**Visit note: arm for fruit sorting cells**

The customer makes robots and sells them through dealers, who install and repair them. They want a six-axis collaborative robot arm with a suction gripper, to lift apples from a belt into crates beside people. The same arm will be sold bare for other work. They expect 5,000 a year.

What it must do:
- Payload 12.5 kg, reach 1,300 mm. Repeat within 0.1 mm.
- Base and shoulder turn at 120°/s, the other axes at 180°/s. Dealers want a full turn each way on every axis.
- Stop at a contact of 150 N.
- If power fails while the arm stands still, the load may sink 50 mm at most.
- With gripper, but without the cable to the control box, 40 kg at most, so that two people can lift it.
- IP54: packhouses are dusty and get splashed.
- A dealer must be able to change a joint's electronics with hand tools, with the arm still on its table.

What it must fit:
- Table: four M8 on a 170 mm circle and two 8 mm dowels. The top is closed, so the cable leaves sideways.
- Their control box: 48 V, 350 W in typical work, through a 12.1 mm cable with a six-pole M17 plug.
- Tool face to ISO 9409-1-50-4-M6, with an eight-pin M8 socket beside it.
- Apples of about 76 mm and 170 g, in crates 170 mm deep.
- Their depth camera, 100 x 32 x 44 mm, with two M4 threads 86 mm apart, looking down at the fruit. It has its own 5 mm cable.
- Air at 6 bar through an 8 mm hose.

The customer has its own machining and assembly halls. It buys from foundries, forges, extruders, sheet-metal shops, plastics and rubber moulders, composite and printing firms, coaters, and makers of electronics and drives.

## Design

**What 12.5 kg asks at full stretch**

I start with the arm level and straight. The upper arm is 612.7 mm, the forearm 571.6 mm and the step to the last axis 119.9 mm: 1,304 mm in all. The tool face stands another 116.6 mm off, square to that step. With wrist 1 turned so that this diagonal lies along the arm, the face is 167 mm beyond wrist 1 and 1,351 mm from the shoulder.

The payload weighs 123 N. It puts 123 x 1.351 = 166 Nm on the shoulder, 123 x 0.739 = 91 Nm on the elbow and 123 x 0.167 = 21 Nm on wrist 1. With the arm's own weight I estimate about 281 Nm at the shoulder and 137 Nm at the elbow, both still to be tested.

Shoulder, elbow and wrist 1 are parallel, and the links lie side by side. Forks in one plane would give each joint a second bearing, but the forearm could then not fold in beside the upper arm. With the planes 137 mm apart, bare tubes of 110 and 85 mm pass with 39.5 mm between them.

One joint size throughout would save tooling. But the gear and motor of the large joint weigh 4.9 kg and those of the small one 0.9 kg, so large joints at all three wrist axes would add 12 kg and break the 40 kg limit. Medium ones would add 3.9 kg at the far end, where the shoulder has nothing left. So there are three sizes: large at base and shoulder, medium at the elbow, small at the wrist.

For the gear I weigh a planetary unit against a strain wave unit. Three arc minutes of backlash is 1.2 mm at 1,351 mm, against the 0.1 mm asked. I take strain wave units of ratio 101 with their own crossed roller bearings, in sizes 32, 25 and 17. Their limits for mean torque are 281, 140 and 51 Nm.

The frameless motors give 3.5, 1.75 and 0.5 Nm. Through the gear at 80% that is 283, 141 and 40 Nm; I rate the joints at 281, 140 and 39 Nm. Motor speeds of 2,020 and 3,030 rpm give 120 and 180°/s.

**Holding the load without power**

A spring-applied disc brake with enough grip for the large joint needs a coil that holds nearly 200 N open. I let a small pin do the catching. A spring lifts it into the path of a four-armed star on the motor shaft, and a solenoid holds it down against 2.6 N.

The star is clamped between two dry linings, so that a blow slips instead of breaking the gear. In the large joint, 280 N x 0.35 x 2 faces x 25 mm gives 4.9 Nm. The load drives back 281 / 101 = 2.8 Nm, and the gear's collision limit is 866 / 101 = 8.6 Nm. Friction of 0.3 to 0.45 gives 4.2 to 6.3 Nm, which stays between them.

At worst the star turns 90° before an arm meets the pin, which is 0.89° at the joint. Shoulder, elbow and wrist 1 together then let the load sink 21 + 11 + 3 = 35 mm. After that the linings slip until they have taken up the energy of the fall: at the shoulder by 90° x 2.8 / (4.9 - 2.8) = 120° more. With the elbow's like slip the load sinks about 80 mm, or about 100 with linings at 0.3, friction in the gears left out.

**A full turn for the wires**

Slip rings would allow endless turning, but nobody asks for that. Six loose wires, five in the last section, run from board to board through a tube in each hollow motor shaft, and take the twist there. Rubber grips and cable ties keep the twist off the plugs.

The wire tube turns with the output, so it also carries the second encoder's ring. At 19 bits one step is 0.016 mm at 1,351 mm. The reader stands on an aluminium carrier plate that two dowels locate. The same plate takes heat from the drive board and leads it to the housing through aluminium standoffs.

**Housings, tubes and the connections between them**

Each joint housing is a T: output at one end, cap at the other, an arm tube or another joint at the side. At 10,000 large, 5,000 medium and 15,000 small ones a year they are die-cast in A380, with 1.2° of draft and 0.4 mm left for machining the seats. The wrist 2 housing differs only in its port, which ends 76.7 mm from the joint's axis instead of 61.4, to stand clear of the forearm.

Axial bolts between links would need a flange some 20 mm wider than the barrel. Instead a sleeve slides over a spigot and radial countersunk screws hold it: sixteen M4 in the large size. At 330 Nm peak each carries 330 / 0.0695 / 16 = 297 N. A rubber ring covers the heads.

The arms are drawn 6061 tubes, 110 x 4 and 85 x 2 mm. Welding would soften and warp them, so they are bonded over 30 mm laps on turned collars. In bending at 330 Nm the upper glue line sees 330,000 / (π x 51.5² x 30) = 1.3 MPa. A pin at each end keeps the end axes parallel while the glue sets.

The elbow bend has a curved inside that no straight core can leave, so it is an A356 casting with a sand core. The caps are moulded in PC-ABS.

The foot is turned from 6061. Its sheet cover carries the M17 socket on an upright tab, and the cable leaves through a notch in the rim.

**Tool end and gripper**

A force sensor sits behind the ISO face: a 7075 spider with three spokes of 10 x 8 mm. Soft foam closes the gap round it without loading it much.

The gripper plate is 6.35 mm aluminium, with the camera over a slot. A 150 N push near its far end gives 150 x 126 / 212 = 89 MPa beside the lance hole. The lance is 12 mm 7075 tube. 150 N sideways near its tip bends it at the thread root by 150 x 170 = 25.5 Nm, or about 280 MPa, a little over half its yield strength.

At 0.8 bar the 32 mm cup pulls up to 64 N; an apple weighs 1.7 N. The air hose and camera cable run outside, in two lengths of conduit strapped to the tubes.

**Assembly and service**

Each joint is built and its brake's slip torque tried on the bench. The arm then goes together from the foot outward, with the wires fed through at each connection. The caps follow, then the gripper and the conduits.

To change a board, the dealer takes off the cap, wire guide, upper standoffs and output encoder ring. That ring lies above the board, so the joint must be zeroed again afterwards. For that each joint needs a zero mark, which the model still lacks. At the wrist one bus plug is fitted to its wires inside the joint, and may have to come off them again to free the ring.

**Check against the brief**

- Payload and reach: reach met, 1,304 mm to the last axis. Payload to be tested: at full stretch my estimate leaves no margin at the shoulder and little at the elbow. If the torques prove higher, the links must lose weight or those joints grow. The gripper counts toward the 12.5 kg, and the rating falls for loads that stand off the flange.
- Repeatability: to be tested.
- Speeds: met as top speeds. Missed at full load and stretch: 281 Nm at 120°/s is 589 W, so the controller slows such moves. Before release the customer must accept that, or give the box more power.
- Full turn on every axis: missed at the elbow, where the folded wrist meets the base; I expect about ±160°. Missed at the shoulder too while the arm stands on a table, because the upper arm meets the top. The other four joints of the bare arm have room for it, though software must keep the links apart, and the life of the twisted wires is to be tested. With this gripper wrist 3 is held to ±100°, and the outside hose and cable narrow the other axes. No cheap change clears base and table, so before release the customer must say whether dealers can work with these ranges.
- Stop at 150 N: to be tested.
- Sinking: missed at full load and stretch, 80 to 100 mm against 50. That is the price of linings that spare the gear, and too high: before release shoulder and elbow must each get a relay that shorts the motor's windings when power goes, so that the motor brakes the fall and the linings slip less. The model still lacks these relays. The turn up to the pins takes 35 mm, which leaves 50 - 35 = 15 mm for slip; both that and the catch at full speed must be tested first, since the arm would fall if a pin missed its star. If power fails in motion the rotor slips further; to be tested.
- Mass: met, 33.4 kg estimated with gripper and without cable.
- IP54: to be tested.
- Electronics changed on the table: the boards come out at base, shoulder and elbow, but this stays open until the zero marks are in. To be tested at the three wrist joints, because of that plug.
- Table, tool face, camera and air: met, with four M8 and two 8 mm dowel holes on 170 mm, four M6 on 50 mm beside the M8 socket, camera screws 86 mm apart and a port for 8 mm hose.
- Cable: plug and grommet fit. One of the six poles must bring a separate 48 V stop line; the customer must say before release whether the box can give it.
- Apples: 64 N of pull is ample for 1.7 N of weight; grip on wet fruit and bruising are to be tested.
- Crates: met. The cup reaches 194 mm below the plate's screw heads, and a crate is 170 mm deep.
- 350 W in typical work: to be tested.

design.py (build123d, millimetres) builds the pieces and their assembly, and ends with product, the parts list, where each made piece names the folder of its shop programs. Its other words: bodies: what moves as one, the first standing still; joins: how the copies of a body hold; joints: a tree, each at 0 in the pose drawn; stops: copies that meet at the end of a range; couples: gears, screws, belts and cables; followers: pushed along until they touch; springs: their two ends; cables: drawn only; order: each copy with the way it comes from, and how far; show: about six seconds of the product at work; stands: false if it is held, hung or bolted down; mounted: what a wall, door or bench holds; part_of: the larger machine; yearly: how many are made in a year; spec: the ratings, loads, sizes and flows of such a product; drives: what moves each axis; tools: tool points with their payload; harnesses: wires and cables with their ends, holds and runs, cut to length. Part 1 of 4:

FILE: design.py
"""Six-axis collaborative arm of 1300 mm reach and 12.5 kg payload, with its suction gripper and dress pack."""
import math
from dataclasses import dataclass, replace
from functools import cache

from build123d import *


# ---------------------------------------------------------------- axes and pose
SHOULDER_HEIGHT, UPPER_ARM, FOREARM = 180.7, 612.7, 571.6
UPPER_PLANE, FORE_PLANE, WRIST_PLANE = 176, 39, 174.2  # beside the base axis
WRIST_STEP, TOOL_FACE = 119.9, 116.6
LEAN, DROOP = 25, 18
TRAVEL, RATIO, PAYLOAD = 360, 101, 12.5

# ---------------------------------------------------------------- fits and standards
SLIP, SEAM_PLAY, BOND, PRESS, LEAD_IN = 0.04, 0.12, 0.06, 0.04, 0.5
BEARING_GRIP, SEAT_GRIP, SEAT_PLAY = 0.01, 0.02, 0.02  # journals k5, the fixed bearing's seat N7, the floating one's H7
PITCH = {2: 0.4, 3: 0.5, 4: 0.7, 5: 0.8, 6: 1.0, 8: 1.25, 12: 1.75}
CLEARANCE = {2: 2.5, 3: 3.4, 4: 4.5, 5: 5.5, 6: 6.6, 8: 8.5, 12: 12.5}
CAP_HEAD = {2: (3.8, 1.5), 3: (5.5, 2.5), 4: (7, 3), 5: (8.5, 4), 6: (10, 5), 8: (13, 6)}  # ISO 4762: head, key
SUNK_HEAD = {3: (6.72, 2), 4: (8.96, 2.5)}  # ISO 10642: head, key
DRILL_POINT = 140
DRAFT, STOCK, CAST_RADIUS = 1.2, 0.4, 0.8  # of the die castings


@dataclass(frozen=True)
class Seam:
    """A screwed connection: a sleeve over a spigot, radial countersunk screws, and two rings over their heads."""
    name: str
    outer: float
    spigot: float
    stop: float  # the shoulder that the sleeve stops on
    length: float
    screw: int
    screw_length: int
    count: int

    seat = property(lambda s: s.outer - 2)
    head = property(lambda s: s.seat / 2 - 0.3)
    bore = property(lambda s: 2 * math.floor(s.head - s.screw_length))
    ring_bore = property(lambda s: round(s.seat / (1 + RING_STRETCH), 1))


SMALL_SEAM = Seam("Small", 89, 80, 83.5, 10, 3, 10, 8)
FORE_SEAM = Seam("Forearm", 104, 94, 99, 12, 4, 12, 10)
MEDIUM_SEAM = Seam("Medium", 116, 106, 111.5, 12, 4, 12, 10)
LARGE_SEAM = Seam("Large", 149, 139, 143.5, 12, 4, 12, 16)
SEAM_GAP, SLIDE_WIDTH, RING_PROUD, RING_STRETCH = 0.5, 1.5, 0.75, 0.015
SLIDE_LOAD = 0.3  # the flat ring is so much wider than its room, and presses the slide ring on the face across the gap
KEY_PIN, KEY_LENGTH, KEY_DEPTH, KEY_AT, KEY_NOTCH = 3, 8, 5.5, 4.5, 3.2  # clocks each connection

# ---------------------------------------------------------------- what all joint modules share
RIM_SLANT, RIM_ABOVE_PORT = 17, 1.5
CAP_WALL, CAP_BEAD, BEAD_HEIGHT, CAP_WELL, CAP_RADIUS = 2.2, 1.6, 2.6, 6.6, 0.6
CAP_SKIRT, SKIRT_PLAY, SKIRT_OPEN = 2, 0.25, 30  # the bead reaches down over the housing's rim, save so many degrees either side of the port
CAP_RELIEF, CAP_RIB, CAP_PAD, CAP_PAD_AT = 0.5, 3, (0.44, 0.48), 154  # on the long side: a rib under the screw, and a pad (width and height over the barrel's radius)
CAP_ROWS = [(0, 0), (0.2, 0.035), (0.4, 0.08), (0.6, 0.16), (0.77, 0.29), (0.9, 0.5), (0.97, 0.74), (1, 1)]  # rise, draw-in
GASKET, GASKET_SQUEEZE, CAP_WASHER = 2, 0.7, (3.1, 5.6, 0.5)  # closed-cell EPDM foam, squeezed 35%; a sealing washer under each screw
WALL, WEB, SLEEVE_WALL, RIB, PIN_RIB, POST_SEAT = 3, 4, 3, 7, 13, 8
PILOT, ROTARY_RING, STOP_COLLAR = 2, 4, 1.5  # of the output flange: its pilot, the section of its lip seal
GREASE_CORD, GREASE_DEPTH = 1.5, 1.2  # O-ring on the rigid ring
BEARING_WIDTH, TUBE_BEARING_WIDTH, LIP_SEAL_WIDTH, AIR_GAP, BEARING_SPRING = 7, 4, 4, 0.5, 1
RETAINER, RETAINER_GROOVE, RETAINER_LAND = (2.2, 0.8), (0.6, 0.9), 1.2  # before the rear bearing: the ring's wall and thickness, its groove's depth and width
GEAR_SCREWS, GEAR_PIN, GEAR_PIN_LENGTH, PIN_HOLE = 12, 3, 8, 3.1
BRAKE_AT = 120  # degrees from the side port
SHIELD_GAP, SHIELD, WAVE_WASHER, SHIM, LINING, STAR = 0.8, 0.76, 1.8, 0.76, 0.5, 1.52  # the brake's stack; a lined shim lies on each side of the star
CLUTCH_FACE, WAVE_TURNS = 5, 2  # the linings' width, and the spring's nested turns
STAR_ARMS, STAR_HUB, STAR_ROOT, STAR_END = 4, 7, 9, 3.5  # the arms taper
KEYWAY, KEYWAY_DEPTH, TAB_PLAY = 5, 1.8, 0.1  # in the motor shaft, for the tabs of shield and shims
PIN_STEM, PIN_LENGTH, PIN_HEAD, PIN_HEAD_HEIGHT, PIN_THROAT, PIN_LIFT, PIN_CLEAR = 4, 13.5, 12, 2, 0.5, 2.5, 2
PIN_BUSH, BUFFER, BUFFER_DEPTH, BUFFER_FLOOR, BUFFER_GRIP = (5.5, 10), 9, 10, 1, 0.1  # the pin's bush (outside, length) stands in a soft cup, which takes the star's blow
PIN_WELL, WELL_DEPTH, WELL_FLOOR, BUFFER_TAIL = 6.8, 36, 7, 6.2  # the pin's boss is cored, down to a floor over the gear at most; the cup's tail hangs in there and holds the spring
SPRING_OUTER, SPRING_WIRE, SPRING_COILS, SPRING_FREE, SPRING_FITTED, SPRING_HOLE = 3.6, 0.35, 11, 14, 7.5, 4.2  # 1.6 N with the pin up, 2.6 N with it down
SOLENOID, SOLENOID_FRAME, SOLENOID_FOOT, SOLENOID_HOLES, COIL = (10, 14.5, 22), 1.2, (6, 24, 2.5), 18.5, 11.6
ARMATURE, ARMATURE_SEAT, PLUNGER, PLUNGER_HOLE = 5, (7, 2.5), 2, 4.5  # its coned seat (height, depth); its push rod
COIL_OHMS, HOLD_AMPS = 60, 0.15
ENCODER_RING, READER, READER_HOLES = 4, (12, 14, 3), 9
OUTPUT_READER, READER_PEG, READER_PEGS = (6, 12, 8), (2, 2.5), 8  # it stands on the carrier plate, located by two pegs
CARRIER_PIN, CARRIER_PIN_DEPTH, PIN_PLAY = (4, 28), 7.5, 0.02  # two dowels locate the carrier plate on the housing
SET_SCREW, RING_SETTING, RING_SCREW_AT = (2, 6), 1.2, 215  # the output encoder's ring slides so far either way to set its air gap
LOW_POST, CARRIER, SPACER, BOARD, BOARD_POST, GUIDE = 18, 3.04, 3, 1.6, 12, 1.52
POST_FLATS, POST_THREAD, STUD, LONG_STUD = 5.5, 3, 6, 12
BUS_NOTCH, LEAD_NOTCH, READER_NOTCH, GUIDE_ARM, GUIDE_SLOT = 14, 11, 7, 16, 1.6
NOTCH_INSET = 2  # the notches end so far inside the brake pin's circle, clear of the star
BUSHING_WALL, GROMMET_LIP = 2, 1.5
PAD = (10, 24, 3.5)  # heat pad under the bridge, squeezed to the spacers' height


@dataclass(frozen=True)
class Module:
    """One size of joint. Z runs from the output to the cap, X to the side port; the origin is where their axes cross."""
    name: str
    seam: Seam
    radius: float
    mouth: float
    port: float
    top: float
    blend: float
    cap_screws: int
    cap_post: float
    skirt: float  # the housing's mouth over the output flange
    gear_size: int  # hat-type strain wave unit with its crossed roller bearing
    gear: float
    gear_circle: float
    gear_width: float
    ring: float
    ring_circle: float
    teeth: float
    screw: int
    gear_screw: int
    ring_screw: int
    ring_screws: int
    stator: float  # frameless motor
    stator_bore: float
    stack: float
    winding: float
    shaft: float
    shaft_bore: float
    bearing: float
    front_bearing: tuple  # outside, width
    circlip: tuple  # DIN 471: groove, its width, thickness
    lugs: tuple  # DIN 471: their height, the ring's greatest width, their holes
    wave: tuple  # the brake's spring: outside, strip, free height, newtons as fitted
    tube: float
    tube_bore: float
    tube_bearing: float
    grommet: float  # its bore, which grips the bus at the wire tube
    bushing: float  # the same at the carrier plate
    post: float  # radius of the standoffs and cap screws
    pin: float  # radius of the brake pin
    star_overlap: float  # the star's arms reach so far past the edge of the pin's head, and pass inside the standoffs
    board: float  # radius
    bridge: float  # radius of its transistors
    motor_plug: float  # radius
    reader_at: float  # degrees from the side port
    output_reader_at: float
    dowels_at: tuple
    leads_at: float
    pad_at: float
    bus_plugs: tuple  # radius and angle of the plug toward the port, and toward the wire tube

    rim = property(lambda j: j.radius + RIM_ABOVE_PORT - j.radius * math.tan(math.radians(RIM_SLANT)))
    seal_bore = property(lambda j: j.seam.stop + 0.5)
    seal_land = property(lambda j: j.seal_bore - 2 * ROTARY_RING)
    seal_floor = property(lambda j: -j.mouth + j.skirt + 0.5)
    stop = property(lambda j: -j.mouth - SEAM_GAP)
    posts = property(lambda j: tuple(360 * (k + 0.5) / j.cap_screws for k in range(j.cap_screws)))
    ring_face = property(lambda j: -j.mouth + j.skirt - PILOT)
    nose = property(lambda j: j.ring_face - j.front_bearing[1])
    flange_floor = property(lambda j: j.stop - j.seam.length / 2 + j.seam.screw / 2 + 1)
    gear_face = property(lambda j: -j.mouth + j.skirt + j.screw + 1)
    shoulder = property(lambda j: j.gear_face + j.gear_width)
    thread = property(lambda j: j.gear_screw - j.gear_width + 2 * PITCH[j.screw])
    boss_top = property(lambda j: j.shoulder + j.thread + j.screw + 2)
    cam_end = property(lambda j: j.ring_face + 4 * j.screw + 2)
    stack_start = property(lambda j: j.shoulder + 1 + j.winding)
    stack_end = property(lambda j: j.stack_start + j.stack)
    bulkhead = property(lambda j: j.stack_end + max(j.winding + 2, 8))
    deck = property(lambda j: j.bulkhead + WEB)
    rear_bearing = property(lambda j: j.deck - 2 - BEARING_WIDTH)
    boss = property(lambda j: j.rear_bearing - RETAINER_GROOVE[1] - RETAINER_LAND)
    shield = property(lambda j: j.deck + SHIELD_GAP)
    star = property(lambda j: j.shield + SHIELD + WAVE_WASHER + SHIM + LINING)
    shims = property(lambda j: (j.star - LINING - SHIM, j.star + STAR + LINING))
    linings = property(lambda j: (j.star - LINING, j.star + STAR))
    clip = property(lambda j: j.shims[1] + SHIM)
    star_tip = property(lambda j: j.pin - PIN_HEAD / 2 + j.star_overlap)
    buffer = property(lambda j: j.deck - BUFFER_DEPTH)
    well = property(lambda j: max(j.deck - WELL_DEPTH, j.shoulder + WELL_FLOOR))
    pin_floor = property(lambda j: j.deck + PIN_CLEAR - PIN_LENGTH - SPRING_FITTED)
    post_seat = property(lambda j: j.deck - STOCK)
    carrier = property(lambda j: j.post_seat + LOW_POST)
    shaft_end = property(lambda j: j.carrier - READER[2] - AIR_GAP)
    reader = property(lambda j: j.shaft / 2 + 8)
    output_reader = property(lambda j: (j.tube_bearing + OUTPUT_READER[0]) / 2 + 0.3)
    board_under = property(lambda j: j.carrier + CARRIER + SPACER)
    board_top = property(lambda j: j.board_under + BOARD)
    guide = property(lambda j: j.board_top + BOARD_POST)
    output_ring = property(lambda j: j.carrier + CARRIER + OUTPUT_READER[2] + AIR_GAP)
    tube_end = property(lambda j: j.output_ring + ENCODER_RING + RING_SETTING)
    cap_floor = property(lambda j: j.guide + GUIDE + j.cap_post)
    notch = property(lambda j: j.pin - NOTCH_INSET)
    bushing_hole = property(lambda j: j.bushing + 2 * BUSHING_WALL)
    bushing_at = property(lambda j: j.board - 1 - j.bushing_hole / 2)
    grease_ring = property(lambda j: j.teeth + 3)


LARGE = Module("Large", LARGE_SEAM, radius=75.5, mouth=77, port=UPPER_PLANE - 77 - SEAM_GAP, top=95, blend=10, cap_screws=6, cap_post=15, skirt=7.5,
               gear_size=32, gear=142, gear_circle=132, gear_width=30, ring=110, ring_circle=100, teeth=81, screw=5, gear_screw=40, ring_screw=20, ring_screws=12,
               stator=100, stator_bore=66, stack=40, winding=7, shaft=45, shaft_bore=36, bearing=58, front_bearing=(58, 7), circlip=(42.5, 1.85, 1.75), lugs=(6.7, 4.7, 2.5), wave=(55, 0.5, 3.7, 280),
               tube=25, tube_bore=21, tube_bearing=32, grommet=4, bushing=4, post=62, pin=57, star_overlap=3.5, board=68, bridge=31, motor_plug=47.5, reader_at=240, output_reader_at=90, dowels_at=(60, 300),
               leads_at=180, pad_at=180, bus_plugs=((46, 0), (42, 60)))
MEDIUM = Module("Medium", MEDIUM_SEAM, radius=59, mouth=63, port=73.5, top=77, blend=8, cap_screws=3, cap_post=12, skirt=5,
                gear_size=25, gear=110, gear_circle=102, gear_width=24, ring=85, ring_circle=77, teeth=63, screw=4, gear_screw=30, ring_screw=14, ring_screws=12,
                stator=80, stator_bore=52, stack=24, winding=6, shaft=35, shaft_bore=28, bearing=47, front_bearing=(47, 7), circlip=(33, 1.6, 1.5), lugs=(5.6, 3.9, 2.5), wave=(44, 0.4, 3, 170),
                tube=20, tube_bore=16, tube_bearing=27, grommet=3, bushing=4, post=48, pin=45, star_overlap=3.5, board=53, bridge=26, motor_plug=42, reader_at=152, output_reader_at=180, dowels_at=(90, 270),
                leads_at=210, pad_at=270, bus_plugs=((35, -24), (35, 24)))
SMALL = Module("Small", SMALL_SEAM, radius=45.5, mouth=58, port=WRIST_STEP - 58 - SEAM_GAP, top=60, blend=6, cap_screws=3, cap_post=8, skirt=5,
               gear_size=17, gear=80, gear_circle=74, gear_width=19, ring=60, ring_circle=54, teeth=43, screw=3, gear_screw=25, ring_screw=12, ring_screws=8,
               stator=60, stator_bore=40, stack=16, winding=5, shaft=25, shaft_bore=19, bearing=37, front_bearing=(32, 4), circlip=(23.9, 1.3, 1.2), lugs=(4.4, 3, 2), wave=(33, 0.3, 3.4, 70),
               tube=15, tube_bore=12, tube_bearing=21, grommet=2.5, bushing=2.5, post=35.5, pin=34.5, star_overlap=3, board=40, bridge=20, motor_plug=33.5, reader_at=152, output_reader_at=180, dowels_at=(90, 270),
               leads_at=210, pad_at=270, bus_plugs=((28, -27), (28, 27)))
LONG_PORT = replace(SMALL, port=WRIST_PLANE - FORE_PLANE - SMALL.mouth - SEAM_GAP)  # wrist 2 stands clear of the forearm
MODULES = (LARGE, LARGE, MEDIUM, SMALL, LONG_PORT, SMALL)

# ---------------------------------------------------------------- foot
FOOT, FOOT_RIM, FOOT_NECK, FOOT_HEIGHT = 190, 20, 74, SHOULDER_HEIGHT + LARGE.stop
FOOT_CIRCLE, FOOT_BOLT, FOOT_PAD, FOOT_POCKET, FOOT_DOWEL = 170, 8, 12, 20, 8
FOOT_BORE, COVER, COVER_SHEET, COVER_RECESS, COVER_CIRCLE, COVER_THREAD = 134, 156, 1.9, 5.5, 146, 9.5
CABLE, CABLE_HEIGHT, CABLE_NOTCH, GROMMET_AT, GROMMET_RIB = 12.1, 17, (20, 27), 72.5, 6
GROMMET_SQUEEZE, GROMMET_BORE, PATCH = 1, 10.8, (76, 52, 0.25)  # the patch shuts the cover's window
TAB_AT, TAB_WIDTH, TAB_HEIGHT, BASE_SOCKET, SOCKET_HEIGHT, SOCKET_PINS = -36, 32, 52, 17, 21, 7.6  # M17 socket on the cover
TAB_BUSHING_AT = 42  # the bus is gripped there

# ---------------------------------------------------------------- tubes and elbow
UPPER_TUBE, FORE_TUBE = (110, 4), (85, 2)
LAP, LAP_WALL, LAP_GLUE = 30, 2, 0.1  # bonded lap
LAP_PIN, LAP_PIN_AT = (3, 6), 8  # through tube and lap, in line with the collar's key pin: it keeps the axes at the two ends parallel
TIE_MOUNT = (10, 20, 5)  # holds the bus in a collar
SHOULDER_COLLAR, ELBOW_COLLAR = (LARGE_SEAM, UPPER_TUBE, 31), (MEDIUM_SEAM, UPPER_TUBE, 12)  # connection, tube, length in view
FORE_COLLAR, WRIST_COLLAR = (FORE_SEAM, FORE_TUBE, 26), (SMALL_SEAM, FORE_TUBE, 12)
BEND_LEG, BEND_RADIUS = UPPER_PLANE - FORE_PLANE + MEDIUM.stop, 61
BEND_WALL, BEND_MIDDLE = 6, 4  # its wall at the sleeves, and halfway
UPPER_LENGTH = UPPER_ARM - LARGE.port - MEDIUM.port - SHOULDER_COLLAR[2] - ELBOW_COLLAR[2]
FORE_LENGTH = FOREARM - BEND_LEG - SMALL.port - FORE_COLLAR[2] - WRIST_COLLAR[2]

# ---------------------------------------------------------------- tool end, measured from its sleeve's end
TOOL_LENGTH, TOOL_BODY, TOOL_GAP = TOOL_FACE + SMALL.stop, 44, GASKET - 0.6
TOOL_BORE, TOOL_LEDGE, LEDGE_BORE = 77, (32, 36), 62
SPIDER, SPIDER_HUB, SPIDER_RIM, SPIDER_WIDTH, SPIDER_RELIEF, SPOKE = 76, 48, 62, 9.6, 1.6, 10
SPOKE_ROOT, SPOKE_SLOT, RELIEF_RADIUS, FOIL = 19, 3.5, 0.76, 0.3  # slots let the spokes run on into the hub
RIM_CIRCLE, HUB_CIRCLE, HUB_THREAD, TOOL_BOARD, TOOL_POST, SENSOR_PIN_DEPTH = 69, 38, 7.6, 76, 5, 4.5
ISO_REGISTER, ISO_HEIGHT, ISO_CIRCLE, ISO_SCREW, ISO_THREAD, ISO_RECESS, ISO_DEPTH, ISO_PIN = 63, 6.5, 50, 6, 8, 31.5, 6, 6  # ISO 9409-1-50-4-M6
ISO_CHAMFER = 0.6  # at the mouths of its holes
FLANGE_HOLLOW, HOLLOW_DEPTH = (64, 82), 4.5  # a ring-shaped pocket lightens the flange's back
SOCKET_AT, SOCKET_FLAT, SOCKET_WIDTH, SOCKET_THREAD = 19, 42.5, 14, 8  # M8 socket, eight pins

# ---------------------------------------------------------------- gripper and dress pack
PLATE, PLATE_DISC, PLATE_WIDTH, PLATE_REACH, PLATE_RISE, PLATE_BEND, PLATE_CORNER = 6.35, 76, 44, 220, 118, 8, 8
LANCE, LANCE_BORE, LANCE_AT, LANCE_DROP, LANCE_THREAD, LANCE_STUD, LANCE_NUT = 12, 4, 80, 186, 37, 26, (18, 6)
LANCE_GROOVE = (10, 4, 4)  # for the bead in the cup's neck: root, start, width
APPLE, CUP, CUP_HEIGHT, CAMERA, CAMERA_AT, CAMERA_HOLES = 76, 32, 26, (100, 32, 44), 144, 86
EJECTOR, EJECTOR_AT, EJECTOR_HOLES, EJECTOR_PORT, FITTING_FLATS = (16, 18, 44), 94, 26, (13, 8), 17
HOSE_LEVEL, SWIVEL_REACH, HOSE_GRIP = 58, 20, 14  # the vacuum hose runs level between two swivel elbows, over the camera and under wrist 2
CAMERA_CABLE, CAMERA_SOCKET = 5, (30, -10)
HOSE, CONDUIT, CONDUIT_CORE, CONDUIT_BORE, CONDUIT_PITCH = 8, 34, 29, 24, 12
STRAP, STRAP_WIDTH, HOLDER_WALL, HOLDER_FOOT = 1.5, 16, 4, 2.5
TAG, TAG_FLAP = (20, 88, 1), 12  # hangs from the lowest strap, on the side away from the conduit
UPPER_CONDUIT = (UPPER_TUBE, (140, 518), 91, 1500, (16, 66))  # tube, straps from the joint, off the tube's axis there, curve, ends
FORE_CONDUIT = (FORE_TUBE, (112, 478), 76, 1200, (16, 26))


# ================================================================ helpers
def polar(radius, degrees, z=0.0):
    return Vector(radius * math.cos(math.radians(degrees)), radius * math.sin(math.radians(degrees)), z)


def spaced(count, start=0.0):
    return [start + 360 * k / count for k in range(count)]


def broken(points):
    """A closed profile with its corners cut: a third number is a chamfer, or if negative a radius. Gives (r, z, radius of the arc that ends here)."""
    out = []
    for before, here, after in zip(points[-1:] + points[:-1], points, points[1:] + points[:1]):
        p, size = Vector(*here[:2]), here[2] if len(here) > 2 else 0
        if not size:
            out.append((p.X, p.Y, 0))
            continue
        back, on = (Vector(*before[:2]) - p).normalized(), (Vector(*after[:2]) - p).normalized()
        reach = size if size > 0 else -size / math.tan(math.radians(back.get_angle(on)) / 2)
        a, b = p + back * reach, p + on * reach
        out += [(a.X, a.Y, 0), (b.X, b.Y, 0 if size > 0 else math.copysign(size, back.cross(on).Z))]
    return out


def profile(points, plane=Plane.XZ):
    """The face that a revolve or an extrusion starts from."""
    corners = broken(list(points))
    with BuildSketch(plane) as sketch:
        with BuildLine():
            for a, b in zip(corners[-1:] + corners[:-1], corners):
                RadiusArc(a[:2], b[:2], b[2]) if b[2] else Line(a[:2], b[:2])
        make_face()
    return sketch.sketch


def ring(inner, outer, z0, z1, edge=0):
    return profile([(inner / 2, z0, edge if inner else 0), (outer / 2, z0, edge), (outer / 2, z1, edge), (inner / 2, z1, edge if inner else 0)])


def sharp_edges(solid):
    """The edges that stand out on a core, and so would be notches in the piece that it forms."""
    normals = {}
    for face in solid.faces():
        for edge in face.edges():
            normals.setdefault(edge, []).append(face.normal_at(edge.center()))
    return [edge for edge, (a, *b) in normals.items() if b and a.get_angle(b[0]) > 10 and not solid.is_inside(edge.center() + (a - b[0]).normalized() * 0.1)]


def drill_tip(d):
    return d / 2 / math.tan(math.radians(DRILL_POINT / 2))


@cache
def blind(d, depth, tapped=True):
    """A tapped or reamed blind hole, from z = 0 downward, with the drilled hole that runs on under it."""
    core, deep = (d - PITCH[d], depth + 3 * PITCH[d]) if tapped else (d - 0.2, depth + 1)
    with BuildPart() as hole:
        revolve(profile([(0, 0), (d / 2, 0), (d / 2, -depth), (core / 2, -depth), (core / 2, -deep), (0, -deep - drill_tip(core))]), Axis.Z)
    return hole.part


def radial(radius, degrees, z):
    """A place on a round face, its Z pointing outward."""
    return Plane(polar(radius, degrees, z), (0, 0, 1), polar(1, degrees)).location


def seam_screws(s):
    """A connection's frame lies on the sleeve's end, Z pointing out of it, X to the key pin."""
    return [radial(s.head, a, -s.length / 2) for a in spaced(s.count, 180 / s.count)]


def key_place(s):
    return radial(s.spigot / 2 - KEY_DEPTH, 0, -KEY_AT)


@cache
def sleeve_cuts(s):
    """The countersunk holes of a sleeve, and its notch for the key pin."""
    head, hole = SUNK_HEAD[s.screw][0] / 2, CLEARANCE[s.screw] / 2
    with BuildPart() as sunk:
        revolve(profile([(0, 0.6), (head + 0.6, 0.6), (hole, hole - head), (hole, s.spigot / 2 - s.head - 1), (0, s.spigot / 2 - s.head - 1)]), Axis.Z)
    with BuildPart() as cuts:
        with Locations(*seam_screws(s)):
            add(sunk.part)
        with Locations((s.spigot / 2 + 2, 0, -KEY_AT - KEY_PIN / 2 - 0.5)):
            Box(8, KEY_NOTCH, 8, align=(Align.CENTER, Align.CENTER, Align.MIN))
    return cuts.part


@cache
def spigot_cuts(s):
    """The radial threads of a spigot, and the hole for its key pin."""
    with BuildPart() as cuts:
        with Locations(*seam_screws(s)):
            Cylinder(s.screw / 2, s.head - s.bore / 2 + 1, align=(Align.CENTER, Align.CENTER, Align.MAX))
        with Locations(radial(s.spigot / 2, 0, -KEY_AT)):
            Cylinder(KEY_PIN / 2, (s.spigot - s.bore) / 2 + 1, align=(Align.CENTER, Align.CENTER, Align.MAX))
    return cuts.part


def sleeve_turning(s, past=3):
    """What is cut from a cast sleeve: its end face, the rings' seat and the bore."""
    return profile([(0, past), (s.outer / 2 + past, past), (s.outer / 2 + past, -s.length), (s.seat / 2, -s.length), (s.seat / 2, 0),
                    (s.spigot / 2, 0, LEAD_IN), (s.spigot / 2, -s.length - 1), (0, -s.length - 1)])


UP, DOWN = (Align.CENTER, Align.CENTER, Align.MIN), (Align.CENTER, Align.CENTER, Align.MAX)


# ================================================================ joint housing
def lean(height):
    return height * math.tan(math.radians(DRAFT))


def rim_plane(j, above=0.0):
    return Plane((0, 0, j.rim + above), polar(1, 0).rotate(Axis.Y, -RIM_SLANT), Vector(0, 0, 1).rotate(Axis.Y, -RIM_SLANT))


def port_plane(j):
    return Plane((j.port, 0, 0), (0, 0, -1), (1, 0, 0))


@cache
def housing_skin(j):
    """Barrel and side port with the blend between them, as cast."""
    with BuildPart() as skin:
        with BuildSketch(Plane.XY.offset(-j.mouth - STOCK).rotated((0, 0, 180))):
            Circle(j.radius)
        extrude(amount=j.mouth + j.top + j.blend)
        with BuildSketch(port_plane(j).offset(STOCK)):
            Circle(j.seam.outer / 2)
        extrude(amount=-j.port - STOCK)
        fillet([e for e in skin.edges() if e.geom_type not in (GeomType.LINE, GeomType.CIRCLE)], j.blend)
        split(bisect_by=rim_plane(j), keep=Keep.BOTTOM)
    return skin.part


@cache
def gear_core(j):
    """The cast room for gear, motor and rear bearing; it draws toward the output."""
    gear, stator, seat, lip = j.gear / 2 - STOCK, j.stator / 2 - STOCK, j.bearing / 2 - STOCK, j.bearing / 2 - 1.75
    start, boss, floor = -j.mouth - STOCK, j.boss - STOCK, j.rear_bearing + BEARING_WIDTH - STOCK
    with BuildPart() as core:
        revolve(profile([(0, start), (j.seal_bore / 2 - STOCK, start), (j.seal_bore / 2 - STOCK - lean(j.skirt), j.seal_floor - 1, -CAST_RADIUS), (gear, j.seal_floor),
                         (gear - lean(j.gear_width), j.shoulder - STOCK, -0.8), (stator, j.shoulder - STOCK), (stator - lean(j.stack), j.stack_end - STOCK),
                         (j.stator / 2 - 1.6, j.stack_end - STOCK), (j.stator / 2 - 2, j.bulkhead, -0.8), (j.bearing / 2 + WALL + 0.3, j.bulkhead, -0.8), (j.bearing / 2 + WALL, boss),
                         (seat, boss), (seat - 0.3, floor), (lip, floor), (lip - 0.1, j.deck), (0, j.deck)]), Axis.Z)
        if j.well > j.shoulder + WELL_FLOOR:  # a flute cores the rest of the brake pin's boss from below
            with Locations(Rot(0, 0, BRAKE_AT)):
                add(rib(stator - RIB, j.pin + 2, RIB, j.shoulder - 1, j.well - WALL))
            fillet([e for e in core.edges() if abs(e.center().Z - j.well + WALL) < 0.01 and e.center().length > stator + 1], CAST_RADIUS)
    return core.part


def cap_bore(j, z):
    return j.radius - WALL - lean(j.radius + RIM_ABOVE_PORT - z)


@cache
def cap_room(j):
    """All that lies inside the barrel's wall, from the web behind the gear up past the rim."""
    with BuildPart() as room:
        revolve(profile([(0, j.shoulder + WEB), (cap_bore(j, j.shoulder + WEB), j.shoulder + WEB, -1), (cap_bore(j, j.top), j.top), (0, j.top)]), Axis.Z)
    return room.part


def rib(inner, outer, width, z0, z1):
    """A radial rib or boss with round ends and draft."""
    with BuildPart() as part:
        with BuildSketch(Plane.XY.offset(z0)):
            with Locations(((inner + outer) / 2, 0)):
                SlotOverall(outer - inner + 2 * lean(z1 - z0), width + 2 * lean(z1 - z0))
        extrude(amount=z1 - z0, taper=DRAFT)
    return part.part


def pin_well(j):
    """The stepped core in the brake pin's boss."""
    step, pocket = j.buffer + STOCK, BUFFER / 2 - STOCK
    with BuildPart() as well:
        revolve(profile([(0, j.well), (PIN_WELL / 2 - lean(step - j.well), j.well, -CAST_RADIUS), (PIN_WELL / 2, step), (pocket - lean(BUFFER_DEPTH), step + 0.5, -CAST_RADIUS), (pocket, j.deck + 1), (0, j.deck + 1)]), Axis.Z)
    return well.part


@cache
def cap_core(j):
    """The cast room round the stator's sleeve and behind the bulkhead; it draws toward the cap."""
    sleeve, web, boss = j.stator / 2 + SLEEVE_WALL, j.shoulder + WEB, 1.5 * j.screw + 2
    inner = j.gear_circle / 2 - boss / 2
    with BuildPart() as core:
        add(cap_room(j))
        revolve(profile([(0, web - 1), (sleeve + lean(j.deck - web), web - 1), (sleeve, j.deck, -1.5), (0, j.deck)]), Axis.Z, mode=Mode.SUBTRACT)
        for angles, centre, width in ((j.posts + j.dowels_at, j.post, RIB), ([BRAKE_AT], j.pin, PIN_RIB)):
            with Locations(*[Rot(0, 0, a) for a in angles]):
                free = j.radius - WALL - centre - width / 2 >= 4  # a boss on the sleeve, or else a rib across to the barrel
                add(rib(sleeve - width, centre + width / 2 if free else j.radius + width, width, web - 1, j.deck), mode=Mode.SUBTRACT)
        for a in (a for a in spaced(GEAR_SCREWS) if a not in (*j.posts, *j.dowels_at, BRAKE_AT) or boss > RIB):
            with Locations(Rot(0, 0, a)):
                add(rib(inner if inner > sleeve + 2.5 and a != BRAKE_AT else sleeve - boss, j.radius + boss, boss, web - 1, j.boss_top), mode=Mode.SUBTRACT)
        with BuildSketch(Plane.XY.offset(j.stack_end + 0.5).rotated((0, 0, j.leads_at))):  # way out for the motor's leads
            with Locations((j.stator / 2, 0)):
                RectangleRounded(2 * SLEEVE_WALL + 4.5, LEAD_NOTCH, 1.5)
        extrude(amount=j.deck - j.stack_end + 1, taper=-2)
        fillet([e for e in sharp_edges(core.part) if e.center().Z < j.top - 1], CAST_RADIUS)
        with Locations(polar(j.pin, BRAKE_AT)):
            add(pin_well(j))
    return core.part


@cache
def port_core(j):
    """The cast room in the side port, which opens into the room round the stator."""
    bore = j.seam.spigot / 2 - STOCK
    with BuildPart() as barrel:  # round the gear its wall runs on through the port
        Cylinder(j.radius - 1.5, j.top + j.mouth, rotation=(0, 0, 180), align=DOWN)
        split(bisect_by=Plane((0, 0, j.boss_top + 1 + lean(j.radius)), z_dir=Vector(0, 0, 1).rotate(Axis.Y, DRAFT)), keep=Keep.BOTTOM)
    with BuildPart() as core:
        with Locations(port_plane(j).offset(STOCK)):
            Cone(bore - lean(j.port), bore, j.port, align=DOWN)
        add(cap_room(j), mode=Mode.SUBTRACT)
        add(barrel.part, mode=Mode.SUBTRACT)
    return core.part


def housing_bores(j):
    """The turned line of the seal's bore, the gear's, the stator's and the rear bearing's seats, from the mouth inward."""
    return [(j.seal_bore, -j.mouth, j.seal_floor), (j.gear, j.seal_floor, j.shoulder), (j.stator, j.shoulder, j.stack_end),
            (j.bearing - SEAT_GRIP, j.boss, j.rear_bearing + BEARING_WIDTH)]


def retainer_groove(j):
    """Diameter, start and width."""
    depth, width = RETAINER_GROOVE
    return j.bearing + 2 * depth, j.rear_bearing - width, width


@cache
def make_housing(j):
    groove, start, width = retainer_groove(j)
    with BuildPart() as housing:
        add(housing_skin(j))
        for core in (gear_core(j), cap_core(j), port_core(j)):
            add(core, mode=Mode.SUBTRACT)
        revolve(ring(0, 2 * j.radius + 2, -j.mouth - 2, -j.mouth), Axis.Z, mode=Mode.SUBTRACT)
        revolve(ring(0, j.bearing + 2 * WALL + 1.5, j.boss - 2, j.boss), Axis.Z, mode=Mode.SUBTRACT)
        for d, z0, z1 in housing_bores(j):
            revolve(profile([(0, z0), (d / 2 + LEAD_IN, z0), (d / 2, z0 + LEAD_IN), (d / 2, z1), (0, z1)]), Axis.Z, mode=Mode.SUBTRACT)
        revolve(ring(0, groove, start, start + width), Axis.Z, mode=Mode.SUBTRACT)
        with Locations(*[Location(polar(j.gear_circle / 2, a, j.shoulder), (180, 0, 0)) for a in spaced(GEAR_SCREWS)]):
            add(blind(j.screw, j.thread), mode=Mode.SUBTRACT)
        with Locations(*[polar(j.post, a, j.post_seat) for a in j.posts]):
            Cylinder(POST_SEAT / 2, 2 * STOCK, align=UP, mode=Mode.SUBTRACT)
            add(blind(POST_THREAD, STUD + 1), mode=Mode.SUBTRACT)
        with Locations(*[polar(j.post, a, j.deck) for a in j.dowels_at]):
            add(blind(CARRIER_PIN[0], CARRIER_PIN_DEPTH, False), mode=Mode.SUBTRACT)
        with Locations(polar(j.pin, BRAKE_AT, j.deck)):
            Cylinder(BUFFER / 2, BUFFER_DEPTH, align=DOWN, mode=Mode.SUBTRACT)
        revolve(port_plane(j).location * sleeve_turning(j.seam), Axis.X, mode=Mode.SUBTRACT)
        with Locations(port_plane(j)):
            add(sleeve_cuts(j.seam), mode=Mode.SUBTRACT)
    return housing.part


# ================================================================ cap
CAP_SEAT = (GASKET - GASKET_SQUEEZE) / math.cos(math.radians(RIM_SLANT))


def slanted(radius, z):
    """A circle about the axis, cut by a plane parallel to the rim."""
    with BuildSketch(Plane((0, 0, z), polar(1, 0).rotate(Axis.Y, -RIM_SLANT), Vector(0, 0, 1).rotate(Axis.Y, -RIM_SLANT))) as sketch:
        Ellipse(radius / math.cos(math.radians(RIM_SLANT)), radius)
    return sketch.sketch


@cache
def cap_body(j, wall=0.0):
    """The cap's dome, lofted from the slanted rim to the flat top; with a wall, what lies that far inside it."""
    def side(x):
        foot = j.rim + CAP_SEAT + x * j.radius * math.tan(math.radians(RIM_SLANT))
        line = [Vector(j.radius * (1 - 0.27 * draw) - 0.3, foot + (j.top - foot) * rise) for rise, draw in CAP_ROWS]
        ways = [Vector(0, 1), *((b - a).normalized() for a, b in zip(line, line[2:])), Vector(-1, 0)]
        return [p + Vector(-way.Y, way.X) * wall for p, way in zip(line, ways)]

    sections = []
    for k, (near, mid, far) in enumerate(zip(side(1), side(0), side(-1))):
        a, b = Vector(near.X, 0, near.Y), Vector(-far.X, 0, far.Y)
        with BuildSketch(Plane((a + b) / 2, a - b, (a - b).cross(Vector(0, 1, 0)))) as section:
            Ellipse((a - b).length / 2, mid.X)
        sections.append(section.sketch if k else slanted(mid.X, j.rim + CAP_SEAT + (-1 if wall > 0 else 1)))
    with BuildPart() as dome:
        loft(sections)
    return dome.part


def cap_slot(j, width, z, radius=0):
    """A screw's well, open to the outside."""
    with BuildPart() as slot:
        with BuildSketch(Plane.XY.offset(z)):
            with Locations(*[Rot(0, 0, a) * Pos(j.post + 10, 0) for a in j.posts]):
                SlotCenterToCenter(20, width)
        extrude(amount=j.top - z + 1, taper=-2)
        if radius:
            fillet(slot.edges().group_by(Axis.Z)[0], radius)
    return slot.part


@cache
def cap_relief(j, angle, width, top):
    """A raised field on the cap's side, from the bead upward."""
    with BuildPart() as field:
        add(cap_body(j, -CAP_RELIEF))
        extrude(profile([(-width / 2 - 0.5, 0), (width / 2 + 0.5, 0), (width / 2, top, -1), (-width / 2, top, -1)], Plane.YZ.rotated((0, 0, angle))), amount=j.radius + 2, dir=polar(1, angle), mode=Mode.INTERSECT)
    return field.part


@cache
def cap_outside(j):
    seat, edge = j.rim + CAP_SEAT, j.radius + CAP_BEAD
    bead_top = seat + BEAD_HEIGHT + polar(j.radius, CAP_PAD_AT).X * math.tan(math.radians(RIM_SLANT))
    with BuildPart() as bead:
        loft([slanted(edge, j.rim - CAP_SKIRT), slanted(edge - 0.15, seat + BEAD_HEIGHT)])
        fillet(bead.faces().sort_by(Axis.Z)[-1].edges(), 1)
    with BuildPart() as outside:
        add(cap_body(j))
        add(cap_relief(j, 180, CAP_RIB, j.cap_floor + CAP_WALL - 1))
        add(cap_relief(j, CAP_PAD_AT, CAP_PAD[0] * j.radius, bead_top + CAP_PAD[1] * j.radius))
        add(bead.part)
        add(cap_slot(j, CAP_WELL, j.cap_floor + CAP_WALL, CAP_RADIUS), mode=Mode.SUBTRACT)
        with Locations(*[polar(j.post, a, j.cap_floor) for a in j.posts]):
            Cylinder(CLEARANCE[POST_THREAD] / 2, CAP_WALL + 1, align=UP, mode=Mode.SUBTRACT)
    return outside.part


@cache
def cap_inside(j):
    with BuildPart() as inside:
        add(cap_body(j, CAP_WALL))
        add(cap_slot(j, CAP_WELL + 2 * CAP_WALL - 0.6, j.cap_floor), mode=Mode.SUBTRACT)
        fillet([e for e in sharp_edges(inside.part) if rim_plane(j, CAP_SEAT).to_local_coords(e.center()).Z > 0], CAP_RADIUS)
        loft([slanted(j.radius + SKIRT_PLAY + 0.1, j.rim - CAP_SKIRT - 1), slanted(j.radius + SKIRT_PLAY, j.rim + CAP_SEAT)])  # the rebate for gasket and rim
    return inside.part


@cache
def skirt_opening(j):
    """Over the port the skirt gives way to the housing's blend."""
    half, drop = polar(j.radius, SKIRT_OPEN).Y, CAP_SEAT + CAP_SKIRT + 1
    with BuildPart() as opening:
        extrude(rim_plane(j, CAP_SEAT).location * profile([(-half - drop, -drop), (half + drop, -drop), (half, 0), (-half, 0)], Plane.YZ), amount=2 * j.radius, dir=rim_plane(j).x_dir)
    return opening.part


@cache
def make_cap(j):
    with BuildPart() as cap:
        add(cap_outside(j))
        add(cap_inside(j), mode=Mode.SUBTRACT)
        add(skirt_opening(j), mode=Mode.SUBTRACT)
    return cap.part


@cache
def make_gasket(j):
    """Its self-adhesive back holds it in the cap's rebate."""
    stretch = 1 / math.cos(math.radians(RIM_SLANT))
    with BuildPart() as gasket:
        with BuildSketch():
            Ellipse(j.radius * stretch, j.radius)
            Ellipse((j.radius - WALL) * stretch, j.radius - WALL, mode=Mode.SUBTRACT)
        extrude(amount=GASKET)
    return gasket.part


# ================================================================ turned pieces: each has an outside and an inside line, both rising in z
def turned(outside, inside):
    return profile([*outside, *inside[::-1]])


def flange_lines(j):
    s, end, top, floor, seat = j.seam, j.stop - j.seam.length, -j.mouth + j.skirt, j.nose - BEARING_SPRING, (j.front_bearing[0] + SEAT_PLAY) / 2
    spigot, pilot, grease, hub = (s.spigot - SEAM_PLAY) / 2, (j.ring + SLIP) / 2, j.grease_ring / 2 + GREASE_CORD + 0.1, j.tube / 2 + 0.5
    return ([(spigot, end, LEAD_IN), (spigot, j.stop), (s.stop / 2, j.stop, 0.2), (s.stop / 2, j.stop + STOP_COLLAR, 0.2), (j.seal_land / 2, j.stop + STOP_COLLAR, -1), (j.seal_land / 2, top, LEAD_IN)],
            [(hub, end, 0.3), (hub, floor), (seat, floor), (seat, j.ring_face - GREASE_DEPTH, 0.3),
             (grease, j.ring_face - GREASE_DEPTH), (grease, j.ring_face), (pilot, j.ring_face), (pilot, top, 0.3)])


def flange_recess(j):
    return j.front_bearing[0] + 6, j.seam.bore


def ring_screw_spots(j):
    return [polar(j.ring_circle / 2, a) for a in spaced(j.ring_screws, 180 / j.ring_screws)]


@cache
def make_flange(j):
    """The rotary ring's lip runs on its land, which is fine-turned and hard anodised."""
    with BuildPart() as flange:
        revolve(turned(*flange_lines(j)), Axis.Z)
        revolve(ring(*flange_recess(j), j.stop - j.seam.length, j.flange_floor), Axis.Z, mode=Mode.SUBTRACT)
        with BuildSketch(Plane.XY.offset(j.flange_floor)):
            with Locations(*ring_screw_spots(j)):
                Circle(CLEARANCE[j.screw] / 2)
            with Locations((j.ring_circle / 2, 0)):
                Circle(GEAR_PIN / 2)
        extrude(amount=j.ring_face - j.flange_floor, mode=Mode.SUBTRACT)
        with Locations((0, 0, j.stop)):
            add(spigot_cuts(j.seam), mode=Mode.SUBTRACT)
    return flange.part


def wire_tube_lines(j):
    start, seat, r = j.stop - j.seam.length, (j.tube + 1 - BOND) / 2, (j.tube + BEARING_GRIP) / 2
    hub, free, ring_seat = j.nose - BEARING_SPRING, j.carrier + TUBE_BEARING_WIDTH + 1, j.output_ring - RING_SETTING
    return ([(j.tube / 2 + 2, start - 1.5, 0.3), (j.tube / 2 + 2, start), (seat, start), (seat, hub - 1), (r, hub), (r, free), (j.tube / 2 - 0.15, free + 0.6), (j.tube / 2 - 0.15, ring_seat),
             ((j.tube - 1 - SLIP) / 2, ring_seat), ((j.tube - 1 - SLIP) / 2, j.tube_end, 0.2)], [(j.tube_bore / 2, start - 1.5, LEAD_IN), (j.tube_bore / 2, j.tube_end, 0.3)])


@cache
def make_wire_tube(j):
    with BuildPart() as tube:
        revolve(turned(*wire_tube_lines(j)), Axis.Z)
    return tube.part


def shaft_lines(j):
    r, start, ring_seat, rear = j.shaft / 2, j.nose, j.shaft_end - ENCODER_RING, j.rear_bearing + BEARING_WIDTH
    journal, cam, rotor, clips = r + BEARING_GRIP / 2, r + 1 + PRESS / 2, r + 1.5 - BOND / 2, r - 0.05
    return ([(journal, start, LEAD_IN), (journal, j.ring_face), (cam, j.ring_face, 0.3), (cam, j.cam_end), (r + 2.5, j.cam_end, LEAD_IN), (r + 2.5, j.stack_start), (rotor, j.stack_start),
             (rotor, j.rear_bearing, 0.3), (journal, j.rear_bearing), (journal, rear + 1), (clips, rear + 1.3), (clips, ring_seat), (r - 0.5 - SLIP / 2, ring_seat), (r - 0.5 - SLIP / 2, j.shaft_end, 0.3)],
            [(j.shaft_bore / 2, start, LEAD_IN), (j.shaft_bore / 2, j.shaft_end, LEAD_IN)])


def shaft_groove(j):
    """DIN 471, behind the brake: root diameter, start, width."""
    root, width, thick = j.circlip
    return root, j.clip + thick - width, width


def keyway_floor(j):
    return j.shaft / 2 - KEYWAY_DEPTH


@cache
def make_shaft(j):
    root, start, width = shaft_groove(j)
    with BuildPart() as shaft:
        revolve(turned(*shaft_lines(j)), Axis.Z)
        revolve(ring(root, j.shaft + 1, start, start + width), Axis.Z, mode=Mode.SUBTRACT)
        with BuildSketch(Plane.YZ.offset(keyway_floor(j))):
            with Locations((0, j.shaft_end)):
                SlotCenterToCenter(2 * (j.shaft_end - j.shield), KEYWAY, rotation=90)
        extrude(amount=KEYWAY_DEPTH + 1, mode=Mode.SUBTRACT)
    return shaft.part


def bearing_spacer_lines(j):
    inner, outer, start = j.shaft / 2 + 0.05, j.shaft / 2 + 1.75, j.rear_bearing + BEARING_WIDTH
    return [(outer, start), (outer, j.shield, 0.2)], [(inner, start), (inner, j.shield, 0.2)]


@cache
def make_bearing_spacer(j):
    """Through it the brake's spring clamps the rear bearing's inner ring against the shaft's shoulder."""
    with BuildPart() as spacer:
        revolve(turned(*bearing_spacer_lines(j)), Axis.Z)
    return spacer.part


def slide_ring_lines(s):
    inner, outer = s.seat / 2 + 0.05, s.outer / 2 + RING_PROUD
    return [(outer, 0), (outer, SLIDE_WIDTH)], [(inner, 0), (inner, SLIDE_WIDTH)]


@cache
def make_slide_ring(s):
    with BuildPart() as slide:
        revolve(turned(*slide_ring_lines(s)), Axis.Z)
    return slide.part


def flat_ring_width(s):
    return s.length + SEAM_GAP - SLIDE_WIDTH + SLIDE_LOAD


@cache
def make_flat_ring(s):
    inner, outer, width = s.ring_bore / 2, s.outer / 2 + RING_PROUD, flat_ring_width(s)  # its stretch over the seat is drawn as a squeeze into it
    with BuildPart() as band:
        revolve(profile([(inner, 0), (outer, 0), (outer, width, -0.6), (inner, width)]), Axis.Z)
    return band.part


def brake_pin_lines():
    stem = (PIN_STEM - SLIP) / 2
    return [(stem, -PIN_LENGTH, 0.3), (stem, 0, -PIN_THROAT), (PIN_HEAD / 2, 0, 0.2), (PIN_HEAD / 2, PIN_HEAD_HEIGHT, 0.2)], [(0, -PIN_LENGTH), (0, PIN_HEAD_HEIGHT)]


@cache
def make_brake_pin():
    with BuildPart() as pin:
        revolve(turned(*brake_pin_lines()), Axis.Z)
    return pin.part


@cache
def make_pin_buffer():
    """It grips its pocket and the bush, and gives 1 to 2 mm at the pin's head when a turning star strikes."""
    outer, inner, top, draft = (BUFFER + BUFFER_GRIP) / 2, (PIN_BUSH[0] - BUFFER_GRIP) / 2, BUFFER_FLOOR + PIN_BUSH[1], 0.1
    tail, hole, seat = BUFFER_TAIL / 2, SPRING_HOLE / 2, BUFFER_DEPTH + PIN_CLEAR - PIN_LENGTH - SPRING_FITTED
    with BuildPart() as buffer:
        revolve(profile([(0, seat - BUFFER_FLOOR), (tail - draft, seat - BUFFER_FLOOR, -0.8), (tail, 0, -0.3), (outer, 0, 0.3), (outer + draft, top), (inner, top, 0.3),
                         (inner - draft, BUFFER_FLOOR, -0.2), (hole + draft, BUFFER_FLOOR), (hole, seat, -0.3), (0, seat)]), Axis.Z)
    return buffer.part


@cache
def make_pin_spring():
    with BuildPart() as spring:
        revolve(ring(SPRING_OUTER - 2 * SPRING_WIRE, SPRING_OUTER, 0, SPRING_FITTED), Axis.Z)
    return spring.part


# ================================================================ stamped pieces and boards of a module
@cache
def make_star(j):
    hub, root = j.shaft / 2 + STAR_HUB, j.shaft / 2 + STAR_HUB - 1
    with BuildPart() as star:
        with BuildSketch() as outline:
            Circle(hub)
            with PolarLocations(0, STAR_ARMS, 180 / STAR_ARMS):
                add(profile([(root, -STAR_ROOT / 2), (j.star_tip, -STAR_END / 2, -1), (j.star_tip, STAR_END / 2, -1), (root, STAR_ROOT / 2)], Plane.XY))
            fillet([v for v in outline.vertices() if abs(Vector(v).length - hub) < 0.01 and abs(v.Y) > 0.01], 5)
            Circle(j.shaft / 2 + 0.1, mode=Mode.SUBTRACT)
        extrude(amount=STAR)
    return star.part


def keyed_disc(j, outer):
    """A face of the brake's clutch; the shaft drives it by its tab."""
    bore = j.shaft / 2 + TAB_PLAY
    with BuildSketch() as disc:
        Circle(outer / 2)
        Circle(bore, mode=Mode.SUBTRACT)
        with Locations((keyway_floor(j) + TAB_PLAY, 0)):
            RectangleRounded(2 * KEYWAY_DEPTH, KEYWAY - 2 * TAB_PLAY, 0.6, align=(Align.MIN, Align.CENTER))
        fillet([v for v in disc.vertices() if abs(Vector(v).length - bore) < 0.01 and abs(v.Y) > 0.01], 0.3)
    return disc.sketch


@cache
def make_shield(j):
    with BuildPart() as shield:
        extrude(keyed_disc(j, j.stator_bore + 6), amount=SHIELD)
    return shield.part


@cache
def make_shim(j):
    with BuildPart() as shim:
        extrude(keyed_disc(j, j.shaft + 2 * CLUTCH_FACE), amount=SHIM)
    return shim.part

def lining(j):
    return j.shaft + 0.4, j.shaft + 2 * CLUTCH_FACE, LINING


def notched(j, notches):
    """The disc of carrier and board, with notches (angle, inner radius, width) for the leads."""
    with BuildSketch() as disc:
        Circle(j.board)
        for angle, inner, width in notches:
            with Locations(Rot(0, 0, angle) * Pos(inner + 20, 0)):
                RectangleRounded(40, width, 2, mode=Mode.SUBTRACT)
        fillet([v for v in disc.vertices() if abs(Vector(v).length - j.board) < 0.01], 1.6)
    return disc.sketch


def lead_notches(j):
    return [(j.reader_at, j.notch, READER_NOTCH), (j.leads_at, j.notch, LEAD_NOTCH)]


def pair(radius, angle, apart, z=0.0):
    return [polar(radius, angle, z) + polar(side * apart / 2, angle + 90) for side in (1, -1)]


def locating_holes(j):
    """Diameter and places of the carrier's holes that are cut in one setting with its bearing's seat: for its dowels, and the output reader's pegs and screw."""
    return [(CARRIER_PIN[0] + PIN_PLAY, [polar(j.post, a) for a in j.dowels_at]), (READER_PEG[0], pair(j.output_reader, j.output_reader_at, READER_PEGS)),
            (CLEARANCE[2], [polar(j.output_reader, j.output_reader_at)])]


@cache
def make_carrier(j):
    with BuildPart() as carrier:
        with BuildSketch() as outline:
            add(notched(j, lead_notches(j)))
            with Locations((j.bushing_at, 0)):  # the bushing snaps into this keyhole
                Rectangle(j.board, j.bushing_hole - BUSHING_WALL, align=(Align.MIN, Align.CENTER), mode=Mode.SUBTRACT)
                Circle(j.bushing_hole / 2, mode=Mode.SUBTRACT)
            fillet([v for v in outline.vertices() if v.X > j.bushing_at + 1 and 1 < abs(v.Y) < j.bushing_hole / 2], 1)
            Circle((j.tube_bearing + SLIP) / 2, mode=Mode.SUBTRACT)
            with Locations(*[polar(j.post, a) for a in j.posts]):
                Circle(CLEARANCE[POST_THREAD] / 2, mode=Mode.SUBTRACT)
            with Locations(polar(j.pin, BRAKE_AT)):
                Circle(PLUNGER_HOLE / 2, mode=Mode.SUBTRACT)
            with Locations(*pair(j.pin, BRAKE_AT, SOLENOID_HOLES), *pair(j.reader, j.reader_at, READER_HOLES)):
                Circle(CLEARANCE[2] / 2, mode=Mode.SUBTRACT)
            for d, places in locating_holes(j):
                with Locations(*places):
                    Circle(d / 2, mode=Mode.SUBTRACT)
        extrude(amount=CARRIER)
    return carrier.part


def board_plugs(j):
    """Radius and angle of each socket on a drive board."""
    return {"port": j.bus_plugs[0], "tube": j.bus_plugs[1], "motor": (j.motor_plug, j.pad_at), "brake": (j.pin - 3, BRAKE_AT - 31 * SMALL.pin / j.pin),
            "rotor": (j.notch - 6, j.reader_at), "output": (j.tube / 2 + 19, j.output_reader_at + 30)}


@cache
def make_drive_board(j):
    with BuildPart() as board:
        with BuildSketch():
            add(notched(j, [(0, j.notch, BUS_NOTCH), *lead_notches(j), (BRAKE_AT, j.pin - COIL / 2 - 0.7, SOLENOID[1] + 2)]))
            Circle(j.tube / 2 + 1.5, mode=Mode.SUBTRACT)
            with Locations(Rot(0, 0, j.output_reader_at)):  # the output reader reaches up through it
                RectangleRounded(j.output_reader + OUTPUT_READER[0] / 2 + 0.5, OUTPUT_READER[1] + 1, 1.5, align=(Align.MIN, Align.CENTER), mode=Mode.SUBTRACT)
            with Locations(*[polar(j.post, a) for a in j.posts]):
                Circle(1.6, mode=Mode.SUBTRACT)
        extrude(amount=BOARD)
    return board.part


@cache
def make_wire_guide(j):
    bore, eye = j.tube_bore / 2, 4.3
    with BuildPart() as guide:
        with BuildSketch() as outline:
            Circle(bore + 15)
            for a in j.posts:
                with Locations(Rot(0, 0, a)):
                    add(profile([(bore + 5, -GUIDE_ARM / 2 - 2), (j.post + eye, -eye + 0.8, -eye + 0.5), (j.post + eye, eye - 0.8, -eye + 0.5), (bore + 5, GUIDE_ARM / 2 + 2)], Plane.XY))
            fillet([v for v in outline.vertices() if abs(Vector(v).length - bore - 15) < 0.01 and abs(v.Y) > 0.01], 4)
            Circle(bore + 2, mode=Mode.SUBTRACT)
            for a in spaced(3, j.posts[0]):
                SlotArc(Edge.make_circle(bore + 6.5, start_angle=a - 45, end_angle=a + 45), GUIDE_SLOT, mode=Mode.SUBTRACT)
                SlotArc(Edge.make_circle(bore + 10.5, start_angle=a + 30, end_angle=a + 90), GUIDE_SLOT, mode=Mode.SUBTRACT)
            with Locations(*[polar(j.post, a) for a in j.posts]):
                Circle(CLEARANCE[POST_THREAD] / 2, mode=Mode.SUBTRACT)
        extrude(amount=GUIDE)
    return guide.part


# ================================================================ bought units of a module
def raceway(j, gap):
    split, middle, v = j.ring / 2 + 1 + gap, (j.gear_face + j.shoulder - LIP_SEAL_WIDTH) / 2, j.screw - 1
    return [(split, middle - v), (split + v, middle), (split, middle + v)]


@cache
def make_flexspline(j):
    """The gear's fixed part: the hat-shaped flexible sleeve, its back plate and the main bearing's outer ring."""
    outer, plate, split = (j.gear - SLIP) / 2, j.shoulder - LIP_SEAL_WIDTH, j.ring / 2 + 1.2
    with BuildPart() as part:
        revolve(profile([(j.bearing / 2, j.shoulder, 0.3), (outer, j.shoulder, LEAD_IN), (outer, j.gear_face, 0.3), (split, j.gear_face), *raceway(j, 0.2), (split, plate), (j.teeth / 2, plate),
                         (j.teeth / 2, j.ring_face + 1), (j.teeth / 2 - 0.6, j.ring_face + 1), (j.teeth / 2 - 0.6, plate), (j.bearing / 2, plate)]), Axis.Z)
        with Locations(*[polar(j.gear_circle / 2, a, j.gear_face) for a in spaced(GEAR_SCREWS)]):
            Cylinder(CLEARANCE[j.screw] / 2, j.gear_width, align=UP, mode=Mode.SUBTRACT)
    return part.part


def ring_thread(j):
    return j.flange_floor + j.ring_screw + 2 - j.ring_face


@cache
def make_circular_spline(j):
    """The gear's output: the rigid ring of 202 teeth on the main bearing's inner ring."""
    back, mesh = j.shoulder - LIP_SEAL_WIDTH - 1, j.ring_face + 3 * j.screw
    with BuildPart() as part:
        revolve(profile([(j.teeth / 2 + 0.3, j.ring_face), (j.ring / 2, j.ring_face, 0.3), (j.ring / 2, j.gear_face), (j.ring / 2 + 1, j.gear_face), *raceway(j, 0), (j.ring / 2 + 1, back),
                         (j.teeth / 2 + 2, back), (j.teeth / 2 + 2, mesh), (j.teeth / 2 + 0.3, mesh)]), Axis.Z)
        with Locations((0, 0, j.ring_face)):
            with Locations(*ring_screw_spots(j)):
                Cylinder(j.screw / 2, ring_thread(j), align=UP, mode=Mode.SUBTRACT)
            with Locations((j.ring_circle / 2, 0)):
                Cylinder((GEAR_PIN + SLIP) / 2, 5, align=UP, mode=Mode.SUBTRACT)
    return part.part


@cache
def make_wave_generator(j):
    bore, outer, front, back = j.shaft / 2 + 1, j.teeth / 2 - 0.8, j.ring_face + 1.5, j.ring_face + 3 * j.screw
    with BuildPart() as part:
        revolve(profile([(bore, front, 0.3), (outer, front, 0.3), (outer, back, 0.3), (bore + 3, back), (bore + 3, j.cam_end), (bore, j.cam_end, 0.3)]), Axis.Z)
        revolve(ring(2 * outer - 2.4 * j.screw - 2, 2 * outer - 2, front, front + 1), Axis.Z, mode=Mode.SUBTRACT)
    return part.part


@cache
def make_stator(j):
    with BuildPart() as stator:
        revolve(ring(j.stator_bore + 5.6, j.stator - 5.4, j.stack_start - j.winding, j.stack_end + j.winding, -1.5), Axis.Z)
        with Locations((0, 0, j.stack_start - j.winding)):
            with PolarLocations(j.stator / 2, 12, 15):
                Box(j.stator / 2, 1.2, j.stack + 2 * j.winding, align=UP, mode=Mode.SUBTRACT)
        revolve(ring(j.stator_bore, j.stator - BOND, j.stack_start, j.stack_end), Axis.Z)
        with Locations((0, 0, j.stack_start)):
            with PolarLocations(j.stator_bore / 2, 12, 15):
                Box(4, 1.6, j.stack, align=UP, mode=Mode.SUBTRACT)
    return stator.part


@cache
def make_rotor(j):
    with BuildPart() as rotor:
        with BuildSketch(Plane.XY.offset(j.stack_start)):
            Circle(j.stator_bore / 2 - AIR_GAP)
            Circle(j.shaft / 2 + 1.5, mode=Mode.SUBTRACT)
            with PolarLocations(j.stator_bore / 2 - AIR_GAP, 10):
                Rectangle(5, 2, mode=Mode.SUBTRACT)
        extrude(amount=j.stack)
        chamfer([e for e in rotor.edges().filter_by(GeomType.CIRCLE) if e.radius < j.shaft / 2 + 2], 0.3)
    return rotor.part


def ball_track(bore, outside, width, gap=0.0):
    """Where a bearing's rings meet; the row of balls is drawn as a ridge on the inner one"""
    rim, ball = (bore + 0.32 * (outside - bore)) / 2 + gap, 0.14 * (outside - bore)
    return [(rim, 0), (rim, width / 2 - ball), (rim + ball, width / 2), (rim, width / 2 + ball), (rim, width)]


@cache
def make_inner_ring(bore, outside, width):
    with BuildPart() as part:
        revolve(profile([(bore / 2, 0, 0.3), *ball_track(bore, outside, width), (bore / 2, width, 0.3)]), Axis.Z)
    return part.part


@cache
def make_outer_ring(bore, outside, width):
    with BuildPart() as part:
        revolve(profile([(outside / 2, 0, 0.3), (outside / 2, width, 0.3), *ball_track(bore, outside, width, 0.1)[::-1]]), Axis.Z)
    return part.part


def front_bearing(j):
    return j.shaft, *j.front_bearing


def rear_bearing(j):
    return j.shaft, j.bearing, BEARING_WIDTH


def tube_bearing(j):
    return j.tube, j.tube_bearing, TUBE_BEARING_WIDTH


@cache
def make_lip_seal(j):
    lip, outer = j.shaft / 2 + 2.5, j.bearing / 2
    with BuildPart() as seal:
        revolve(profile([(lip, 1), (lip + 1, 0.6), (lip + 1.4, 3), (outer - 1, 3), (outer - 1, 0), (outer, 0, 0.3), (outer, LIP_SEAL_WIDTH), (lip + 0.5, LIP_SEAL_WIDTH)]), Axis.Z)
    return seal.part


@cache
def make_rotary_ring(j):
    """A lip seal whose case is pressed into the housing; its lip is drawn 0.2 into the flange's land."""
    lip, outer = j.seal_land / 2 - 0.2, j.seal_bore / 2
    with BuildPart() as seal:
        revolve(profile([(lip + 0.7, 0), (outer, 0), (outer, ROTARY_RING, 0.3), (outer - 1, ROTARY_RING), (outer - 1, 1), (lip + 1.6, 1), (lip + 1.1, 2.9), (lip, 2.3)]), Axis.Z)
    return seal.part


@cache
def make_o_ring(bore, cord):
    with BuildPart() as o_ring:
        Torus((bore + cord) / 2, cord / 2)
    return o_ring.part


@cache
def make_circlip(j):
    (root, _, thick), (lug, widest, hole) = j.circlip, j.lugs
    with BuildPart() as clip:
        with BuildSketch():
            with Locations((-widest / 4, 0)):
                Circle(root / 2 + 0.75 * widest)
            with Locations(*pair(root / 2 + lug / 2 - 0.4, 0, lug + 2)):
                Circle(lug / 2)
                Circle(hole / 2, mode=Mode.SUBTRACT)
            Circle(root / 2, mode=Mode.SUBTRACT)
            with Locations((root / 2, 0)):
                Rectangle(2 * lug, 2.4, mode=Mode.SUBTRACT)
        extrude(amount=thick)
    return clip.part


@cache
def make_retaining_ring(j):
    """It has no lugs, and so clears the shaft; it bears on the rear bearing's outer ring."""
    outer, (wall, thick) = retainer_groove(j)[0], RETAINER
    with BuildPart() as retainer:
        revolve(ring(outer - 2 * wall, outer, 0, thick), Axis.Z, 350)
    return retainer.part


def motor_encoder_ring(j):
    return j.shaft - 1, j.shaft + 12


def output_encoder_ring(j):
    return j.tube - 1, j.tube + 17
